Kick-off: vacuum suction cup for handling robots

We sell robot gripper spares online to small sheet-metal and packaging shops. They need a replaceable suction cup that lifts sheets, boxes and large pipes whose height and angle vary from pick to pick. Plan for 20,000 a year.

**Load.** Rated load is 75 N (7.6 kg) hanging from a level face at -60 kPa. Our range is rated at a quarter of the theoretical pull, and this cup follows that rule. Some ejectors reach -85 kPa, which must do no damage. Robots accelerate the rated load upwards at up to 5 m/s², often on oily sheet.

**Compliance.** Take up at least 15 mm of height error, seat on faces 4° out of square in any direction, and seal on cylinders from 200 mm diameter. The cup must return to shape by itself.

**Room and mass.** At most 42 mm tall at rest. Cups sit close together, so each must stay inside a 95 mm circle. At most 120 g, because a gripper carries many.

**Interface.** Customers keep their aluminium adapter plate. It has a flat round face 45 mm across, an 8 mm air bore in the middle and four M4 threads on a 34 mm circle. They also keep its four ISO 4762 M4 x 8 screws, with heads 7 mm across and 4 mm high.

**Environment and duty.** Indoors, 5 to 50 °C, with mineral oil films and dust. About ten picks a minute over two shifts. It is a wear part, changed by the customer with one hex key.

**Delivery.** It travels in a small parcel among other goods and must arrive with its sealing edge sound. Most returns of such parts come from leaks at the mounting face and from small pieces lost on unpacking, so there should be nothing loose to lose and nothing to fit the wrong way up.

## Design

**1. The rating sets the sealing diameter**

A 75 N rating at a quarter of the theoretical pull means 300 N at -60 kPa. That needs 300 / 0.06 = 5,000 mm², a circle of 79.8 mm. I seal on 80 mm, which gives 5,027 mm² and 302 N.

Two more load cases follow:
- At -85 kPa the pull is 5,027 x 0.085 = 427 N. This sizes the structure.
- Lifting 7.6 kg at 5 m/s² takes 7.6 x (9.81 + 5) = 113 N. This tests the lip on oily sheet, where it can slide inwards.

**2. One and a half folds give the travel**

A plain flat cup on a spring plunger could take up 15 mm. But the plunger only slides straight, so the lip must still find its own angle, and the plunger adds a guide and a sliding air seal. A bellows wall does the travel, tilt and return in one piece.

I use one outward fold, a waist and a flared lip. The waist is 10.3 mm above the lip plane and the fold 18 mm, so another full fold would add about 2 x 7.7 = 15 mm. That makes a cup of some 52 mm against the 42 mm allowed.

The height is 37 mm to the mounting face, or 37.5 mm over the sealing bead. The fold is the widest place, at 85.1 mm.

**3. The wall is hinge and spring together**

- The upper cone tapers from about 4 to 4.5 mm at the hub to about 2.7 mm near the fold. The thick root bends least and keeps flexing away from the bond in the hub.
- The fold is rounded outside (2 mm) and inside (1.2 mm), because a sharp crease would start cracks at ten picks a minute.
- The waist, 58.4 mm inside, is the second hinge. It lets the lip tilt and flatten.
- The lip thins from 2.5 mm at the waist to 1.4 mm at the edge, so it follows a curved load. It is 83 mm across outside.

I estimate 18 mm of stroke. The fold lands on the back of the lip at about 16 mm, and the hub's root lands on the waist at 18 mm. The shut bellows is therefore its own stop. The spring force there is an estimated 48 N, well below the 302 N that draws it shut.

The cavity roof starts 27.5 mm above the load. After 18 mm of stroke and up to 3 mm of further squeeze at -60 kPa, 27.5 - 21 = 6.5 mm remains, so the port stays open. At -85 kPa the squeeze would grow in proportion to 4.3 mm and still leave 5 mm.

**4. Nitrile for oil**

Natural rubber springs well but swells in mineral oil. Silicone tears more easily at a thin lip on sheet edges. Nitrile resists the oil and suits 5 to 50 °C. I choose 50 Shore A, soft enough for the lip to seal.

**5. A steel disc inside the hub takes the screws**

The adapter holds the cup only at four points and over 45 mm. An all-rubber hub would sag around it, and the screw heads would sink in. A loose clamping plate would solve that but can be lost or fitted wrongly. So a disc is moulded into the hub for good.

It is DC01 steel, 60 mm across and 2.5 mm thick. Take the whole 427 N at its rim, 13 mm outside the screw circle. The section through the holes is 107 - 4 x 5.2 = 86 mm wide, so the stress is 427 x 13 / (86 x 2.5² / 6) = 62 MPa. That is under half of the grade's lowest yield, 140 MPa. At 1.5 mm thick it would reach 172 MPa and could bend for good. At 4 mm it would weigh 84 g by itself and take the cup past 120 g.

Aluminium would save about 35 g, but the limit doesn't require it, and steel is three times as stiff at the same thickness.

Rubber covers the disc by 2.5 mm above, 4.5 mm below and 2 mm at the rim. Its underside has 2,574 mm² of bond, which sees 427 / 2,574 = 0.17 MPa on average.

**6. The mounting face seals itself**

The threads are in the adapter, so the screws go in from the cavity. Counterbores of 8 mm run 4.5 mm up to the disc. The 4 mm heads sit 0.5 mm inside the roof and bear on steel. Disc and cover add up to 5 mm, which leaves 8 - 5 = 3 mm of thread in the adapter. In aluminium that bears over 2 kN, far above the screw force below.

The screw holes open into the vacuum, so a seal round the air bore alone would leak through them. A half-round bead, 41 mm across and 0.5 mm high, encloses the port and all four holes. Its outer edge is at 42 mm, so the 45 mm adapter covers it with 1.5 mm to spare all round. A separate gasket would seal too, but it is a loose piece.

A 15 mm recess in the middle keeps squeezed rubber away from the 8 mm bore.

The price is a low screw torque. About 0.3 N m gives 0.3 / (0.2 x 0.004) = 375 N a screw, against 427 / 4 = 107 N at the highest vacuum. Normal M4 torque would crush the rubber, so thread locker is needed.

**7. Making 20,000 a year**

- **Disc:** stamped from 2.5 mm strip in a progressive die, tumbled, phosphated and coated with bonding agent. Its holes are 0.2 mm wider than the mould pins that locate it.
- **Body:** compression moulded round the disc. The mould parts at the fold's crest, leaving a fine ridge, and a split ring forms the waist. The throat must stretch over the core's 77 mm crest: 77 / 58.4 - 1 is 32 per cent, which nitrile takes easily, as a soft grade breaks only beyond about 300.
- **Screw holes:** they narrow from 5 mm at the disc to 4.5 mm at the face, so the pins draw out towards the cavity.
- **Output:** at 20 minutes a cycle, one cavity makes three an hour. Over 4,000 press hours the volume needs five an hour, so two cavities are enough.

**8. Bought parts and supply**

None are in the box. The customer's adapter and screws are reused. The only supply is vacuum through the port; there is no hose or cable on the cup.

**9. Order of assembly and service**

1. Stamp, clean and coat the disc.
2. Lay a ring of rubber in the mould, set the disc over it on the pins, load the rest of the rubber and cure.
3. Open the waist ring and push the cup off the core by its hub.
4. Trim the flash and test for leaks on a smooth plate.
5. At the customer's, hold the cup under the adapter and put the four screws in through the open lip, with thread locker.
6. Tighten until the gap closes, then a quarter turn more.

To change a worn cup, undo the same four screws.

**10. Check against the brief**

- Rated load of 75 N at -60 kPa, by the quarter rule: met, 301.6 / 4 = 75 N.
- -85 kPa without damage: disc met at 62 MPa; bond to be tested by peeling samples, and the shut rubber wall by cycling at -85 kPa.
- 5 m/s² upwards on oily sheet: to be tested. The trade's factor of 2 for oily loads is taken on the theoretical pull, where 302 / 113 = 2.7. I estimate that the lip draws in and lets go at about 160 N, against 113 N needed. The quarter rule is therefore no fourfold margin, and the data sheet must say so.
- 15 mm of height error: to be tested; 18 mm expected.
- 4° out of square: to be tested; 5° expected.
- 200 mm cylinders: to be tested; 160 mm expected.
- Return to shape, and life at ten picks a minute: to be tested.
- 42 mm height: met, 37.5 mm.
- 95 mm circle: met at rest with 85.1 mm; bulge when shut to be tested.
- 120 g: met, 109 g, of which 53 g is the disc and 56 g the rubber.
- Adapter and screws: met, with 7 mm heads in 8 mm counterbores and 3 mm of thread.
- Single hex key: open, because the customer also needs thread locker. Over-tightening remains the likeliest fitting error. A metal stop round each screw hole, from disc to adapter, would allow a firmer torque and spare the rubber. It isn't in the model yet; without it, the buyer must be asked whether thread locker is acceptable.
- No leak at the mounting face: to be tested at the low screw torque.
- Oil and temperature: nitrile suits both; swelling in customers' oils and lip sealing at 5 °C to be tested.
- Dust: lip sealing and wear on dusty sheet to be tested.
- Parcel: one piece with no loose parts, met. Nothing to fit the wrong way up: met, only the hub face has the screw holes and bead. The thin lip is the exposed place, so recovery after squashing is to be tested.

design.py (build123d, millimetres) builds the pieces and their assembly, and ends with product, the parts list, where each made piece names the folder of its shop programs. Its other words: joins: how the copies of a body hold; springs: their two ends; order: each copy with the way it comes from, and how far; show: about six seconds of the product at work; stands: false if it is held, hung or bolted down; mounted: what a wall, door or bench holds; part_of: the larger machine; limbs: a latch, tab or flap that bends as part of its piece; carries: the load of its use; yearly: how many are made in a year; spec: the ratings, loads, sizes and flows of such a product; tools: tool points with their payload.

FILE: design.py
"""Bellows vacuum cup, 80 mm, 1.5 folds: a nitrile body vulcanised round a steel mounting plate."""

from math import asin, atan2, cos, degrees, pi, sin

from build123d import *


# Hub. Heights named _Z are measured up from the lip plane.
HEIGHT = 37
HUB_D = 64
HUB_EDGE_R = 2
HUB_FOOT_Z = 29.5  # the hub's side runs out into the upper cone here
HUB_FOOT_R = 3
BEAD_D = 41  # half-round bead round port and screw holes; the 45 mm adapter plate flattens it, a squeeze of 22% over the insert
BEAD_R = 0.5
RECESS_D = 15  # its floor is the insert

# The adapter's own four ISO 4762 M4 x 8 go in from the cavity, with thread locker, until the gap closes and a quarter turn more:
# about 0.3 N m and 370 N each, against 19 N of working load; their 3 mm of thread in the aluminium plate bear over 2 kN.
PORT_D = 8
BOLT_CIRCLE_D = 34
SCREW_COUNT = 4
SCREW_ANGLE = 45
SCREW_HOLE_D = 5
SCREW_MOUTH_D = 4.5  # over the insert the holes taper to this
COUNTERBORE_D = 8
SEAT_DEPTH = 5

# Bellows and lip, outside; the fold's underside is a plain cone
FOLD_D = 85.1
FOLD_Z = 18
FOLD_R = 2
SEAM_R = 0.25  # fine ridge on the crest, where the mould parts
WAIST_D = 64.5
WAIST_Z = 10.3
WAIST_R = 1.3
LIP_D = 83
LIP_EDGE_R = 0.4

# Cavity: the wall tapers from 4.5 at the hub to 2.5 under the fold and 1.4 at the lip's edge
SEAL_D = 80
THROAT_D = 58.4  # inside the waist
THROAT_R = 2.7
CREASE_D = 77  # inside the fold
CREASE_Z = 18.2
CREASE_R = 1.2
CEILING_D = 49
CEILING_Z = 27.5
CEILING_R = 4

# Insert
INSERT_D = 60
INSERT_T = 2.5
PORT_CHAMFER_D = 9
PIN_PLAY = 0.2  # its holes are this much wider than the mould's pins

# Work
# The fold lands on the lip after 16 mm, and at 18 the hub's root lands on the waist: the shut fold is the stop.
STROKE = 18  # against 48 N of spring; the full vacuum squeezes the shut rubber 2 to 3 mm more, and the roof stays 7 clear of the load
TILT = 5  # degrees each way
VACUUM_KPA = 60
# The series is rated at a quarter of vacuum x nominal area on a level face. That is no margin of 4 against letting go:
# on an oiled face the lip draws in and lets go at about 160 N, so the rated load bears 1 g of upward acceleration there.
RATING_DIVISOR = 4

SEAT_Z = HEIGHT - SEAT_DEPTH  # both pieces have their origin here, on the insert's underside
COVER_T = SEAT_DEPTH - INSERT_T  # rubber over the insert
RATED_N = round(pi / 4 * SEAL_D**2 * VACUUM_KPA / 1000 / RATING_DIVISOR)  # 75


def level(z):
    """The plane at a height above the lip."""
    return Plane.XY.offset(z - SEAT_Z)


def half_section():
    """The sketch plane through the axis: radius across, height above the lip upward."""
    return Plane.XZ.shift_origin(level(0).origin)


def screw_places():
    return PolarLocations(BOLT_CIRCLE_D / 2, SCREW_COUNT, SCREW_ANGLE)


def flanks_and_bends(bends):
    """A closed outline of straight flanks, tangent to round bends.

    Each bend is (r, z, radius) about its centre, in clockwise order; a hollow one has a negative radius, a corner 0.
    """
    flanks = []
    for (r0, z0, radius0), (r1, z1, radius1) in zip(bends, bends[1:] + bends[:1]):
        run = Vector(r1 - r0, z1 - z0)
        slope = atan2(run.Y, run.X) + asin((radius1 - radius0) / run.length)
        outward = Vector(-sin(slope), cos(slope))
        flanks.append(Line(Vector(r0, z0) + outward * radius0, Vector(r1, z1) + outward * radius1))
    for before, after, (_, _, radius) in zip(flanks[-1:] + flanks, flanks, bends):
        if radius:
            TangentArc(before @ 1, after @ 0, tangent=before % 1)


def make_insert():
    """Steel disc that stiffens the hub and takes the screw heads."""
    with BuildPart() as insert:
        with BuildSketch():
            Circle(INSERT_D / 2)
        extrude(amount=INSERT_T)
        with Locations((0, 0, INSERT_T)):
            CounterSinkHole((PORT_D + PIN_PLAY) / 2, PORT_CHAMFER_D / 2, counter_sink_angle=90)
        with screw_places():
            Hole((SCREW_HOLE_D + PIN_PLAY) / 2)
    return insert.part


def make_cup():
    """Rubber body: hub, fold, waist and lip in one."""
    with BuildPart() as cup:
        # Wall, down the outside and up the inside, with the port, the sealing bead and the seam
        with BuildSketch(half_section()):
            with BuildLine():
                flanks_and_bends([
                    (PORT_D / 2, HEIGHT, 0),
                    (HUB_D / 2 - HUB_EDGE_R, HEIGHT - HUB_EDGE_R, HUB_EDGE_R),
                    (HUB_D / 2 + HUB_FOOT_R, HUB_FOOT_Z, -HUB_FOOT_R),
                    (FOLD_D / 2 - SEAM_R - FOLD_R, FOLD_Z, FOLD_R),
                    (WAIST_D / 2 + WAIST_R, WAIST_Z, -WAIST_R),
                    (LIP_D / 2 - LIP_EDGE_R, LIP_EDGE_R, LIP_EDGE_R),
                    (SEAL_D / 2, 0, 0),
                    (THROAT_D / 2 + THROAT_R, WAIST_Z, THROAT_R),
                    (CREASE_D / 2 - CREASE_R, CREASE_Z, -CREASE_R),
                    (CEILING_D / 2, CEILING_Z - CEILING_R, -CEILING_R),
                    (PORT_D / 2, CEILING_Z, 0),
                ])
            make_face()
            with Locations((BEAD_D / 2, HEIGHT)):
                Circle(BEAD_R)
            with Locations((FOLD_D / 2 - SEAM_R, FOLD_Z)):
                Circle(SEAM_R)
        revolve(axis=Axis.Z)

        # Room of the insert, and the centre recess down to it
        with BuildSketch(level(SEAT_Z)):
            Circle(INSERT_D / 2)
        extrude(amount=INSERT_T, mode=Mode.SUBTRACT)
        with Locations(level(HEIGHT)):
            Hole(RECESS_D / 2, depth=COVER_T)

        # Screw holes, counterbored from the cavity so that the heads bear on steel
        with Locations(level(CEILING_Z).reverse()), screw_places():
            Hole(COUNTERBORE_D / 2, depth=SEAT_Z - CEILING_Z)
        with Locations(level(HEIGHT - COVER_T / 2)), screw_places():
            Cone(SCREW_HOLE_D / 2, SCREW_MOUTH_D / 2, COVER_T, mode=Mode.SUBTRACT)
    return cup.part


if __name__ == "__main__":
    assembly = Compound(children=[
        Location((0, 0, SEAT_Z)) * make_insert(),  # Insert-1
        Location((0, 0, SEAT_Z)) * make_cup(),  # Cup-1
    ])

# The hub and the lip's edge keep their shape; the whole wall between them folds, and is the cup's return spring.
WALL_FOOT_Z = 1
WALL_HEAD_Z = CEILING_Z - 0.1
FAR_ROOT = 1000
STROKE_TURN = degrees(STROKE / FAR_ROOT)

product = {
    "name": "Bellows vacuum cup, 80 mm",
    "yearly": 20000,
    "part_of": "vacuum gripper of a handling robot",
    "pieces": {
        "Cup": {"folder": "cup", "material": "rubber NBR", "finish": "#26262d rubber"},  # 50 Shore A
        # Black with bonding agent, holes too; only the port's chamfer is scraped bright when the flash is trimmed
        "Insert": {"folder": "insert", "material": "steel DC01", "finish": "black paint", "inside": "steel"},
    },
    "joins": [["Cup-1", "Insert-1", "overmould"]],
    "order": [{"put": ["Insert-1", "Cup-1"]}],  # they leave the mould as one
    # Loose, it stands on its lip. At work the insert is screwed under the gripper's adapter and travels with the robot
    "stands": False,
    "mounted": ["Insert-1"],
    # Nothing is driven: the robot's push and the vacuum flex the rubber, and it springs back by itself.
    "limbs": [
        {"name": "Cup-stroke", "of": "Cup-1", "with": ["Insert-1"],
         "box": [[-LIP_D, -LIP_D, WALL_HEAD_Z - SEAT_Z], [LIP_D, LIP_D, HEIGHT]],
         "at": [0, FAR_ROOT, WALL_HEAD_Z - STROKE / 2], "axis": [1, 0, 0], "range": [0, STROKE_TURN]},
        {"name": "Cup-tilt", "of": "Cup-1",
         "box": [[-LIP_D, -LIP_D, -HEIGHT], [LIP_D, LIP_D, WALL_FOOT_Z - SEAT_Z]],
         "at": [0, 0, WALL_FOOT_Z], "axis": [0, 1, 0], "range": [-TILT, TILT]},
    ],
    "springs": [{"copy": "Cup-1", "from": ["Cup-tilt", [0, 0, WALL_FOOT_Z]], "to": ["Cup-stroke", [0, 0, WALL_HEAD_Z]]}],
    "tools": [{"on": "Cup-1", "at": [0, 0, 0], "payload_kg": round(RATED_N / 9.81, 1)}],
    "carries": [{"on": ["Cup-1"], "newtons": RATED_N}],
    "show": [
        {"move": {"Cup-stroke": STROKE_TURN / 3, "Cup-tilt": TILT}, "seconds": 1},  # lands on a slanted load
        {"move": {"Cup-tilt": -TILT}, "seconds": 1.2},  # follows it the other way
        {"move": {"Cup-stroke": STROKE_TURN, "Cup-tilt": 0}, "seconds": 1.3},  # the vacuum draws it square and shuts the fold
        {"move": {"Cup-stroke": STROKE_TURN}, "seconds": 1.3},  # holds
        {"move": {"Cup-stroke": 0}, "seconds": 1.2},  # vents and springs back
    ],
    "spec": {
        "size": [FOLD_D, FOLD_D, HEIGHT + BEAD_R],
        "grams": 109,
        "mates": [["Insert-1", f"PCD {BOLT_CIRCLE_D}"]],
        "flows": [{"of": "air", "bar": -VACUUM_KPA / 100, "in": [0, 0, 1], "out": [0, 0, HEIGHT - 1], "bore": PORT_D}],
    },
}
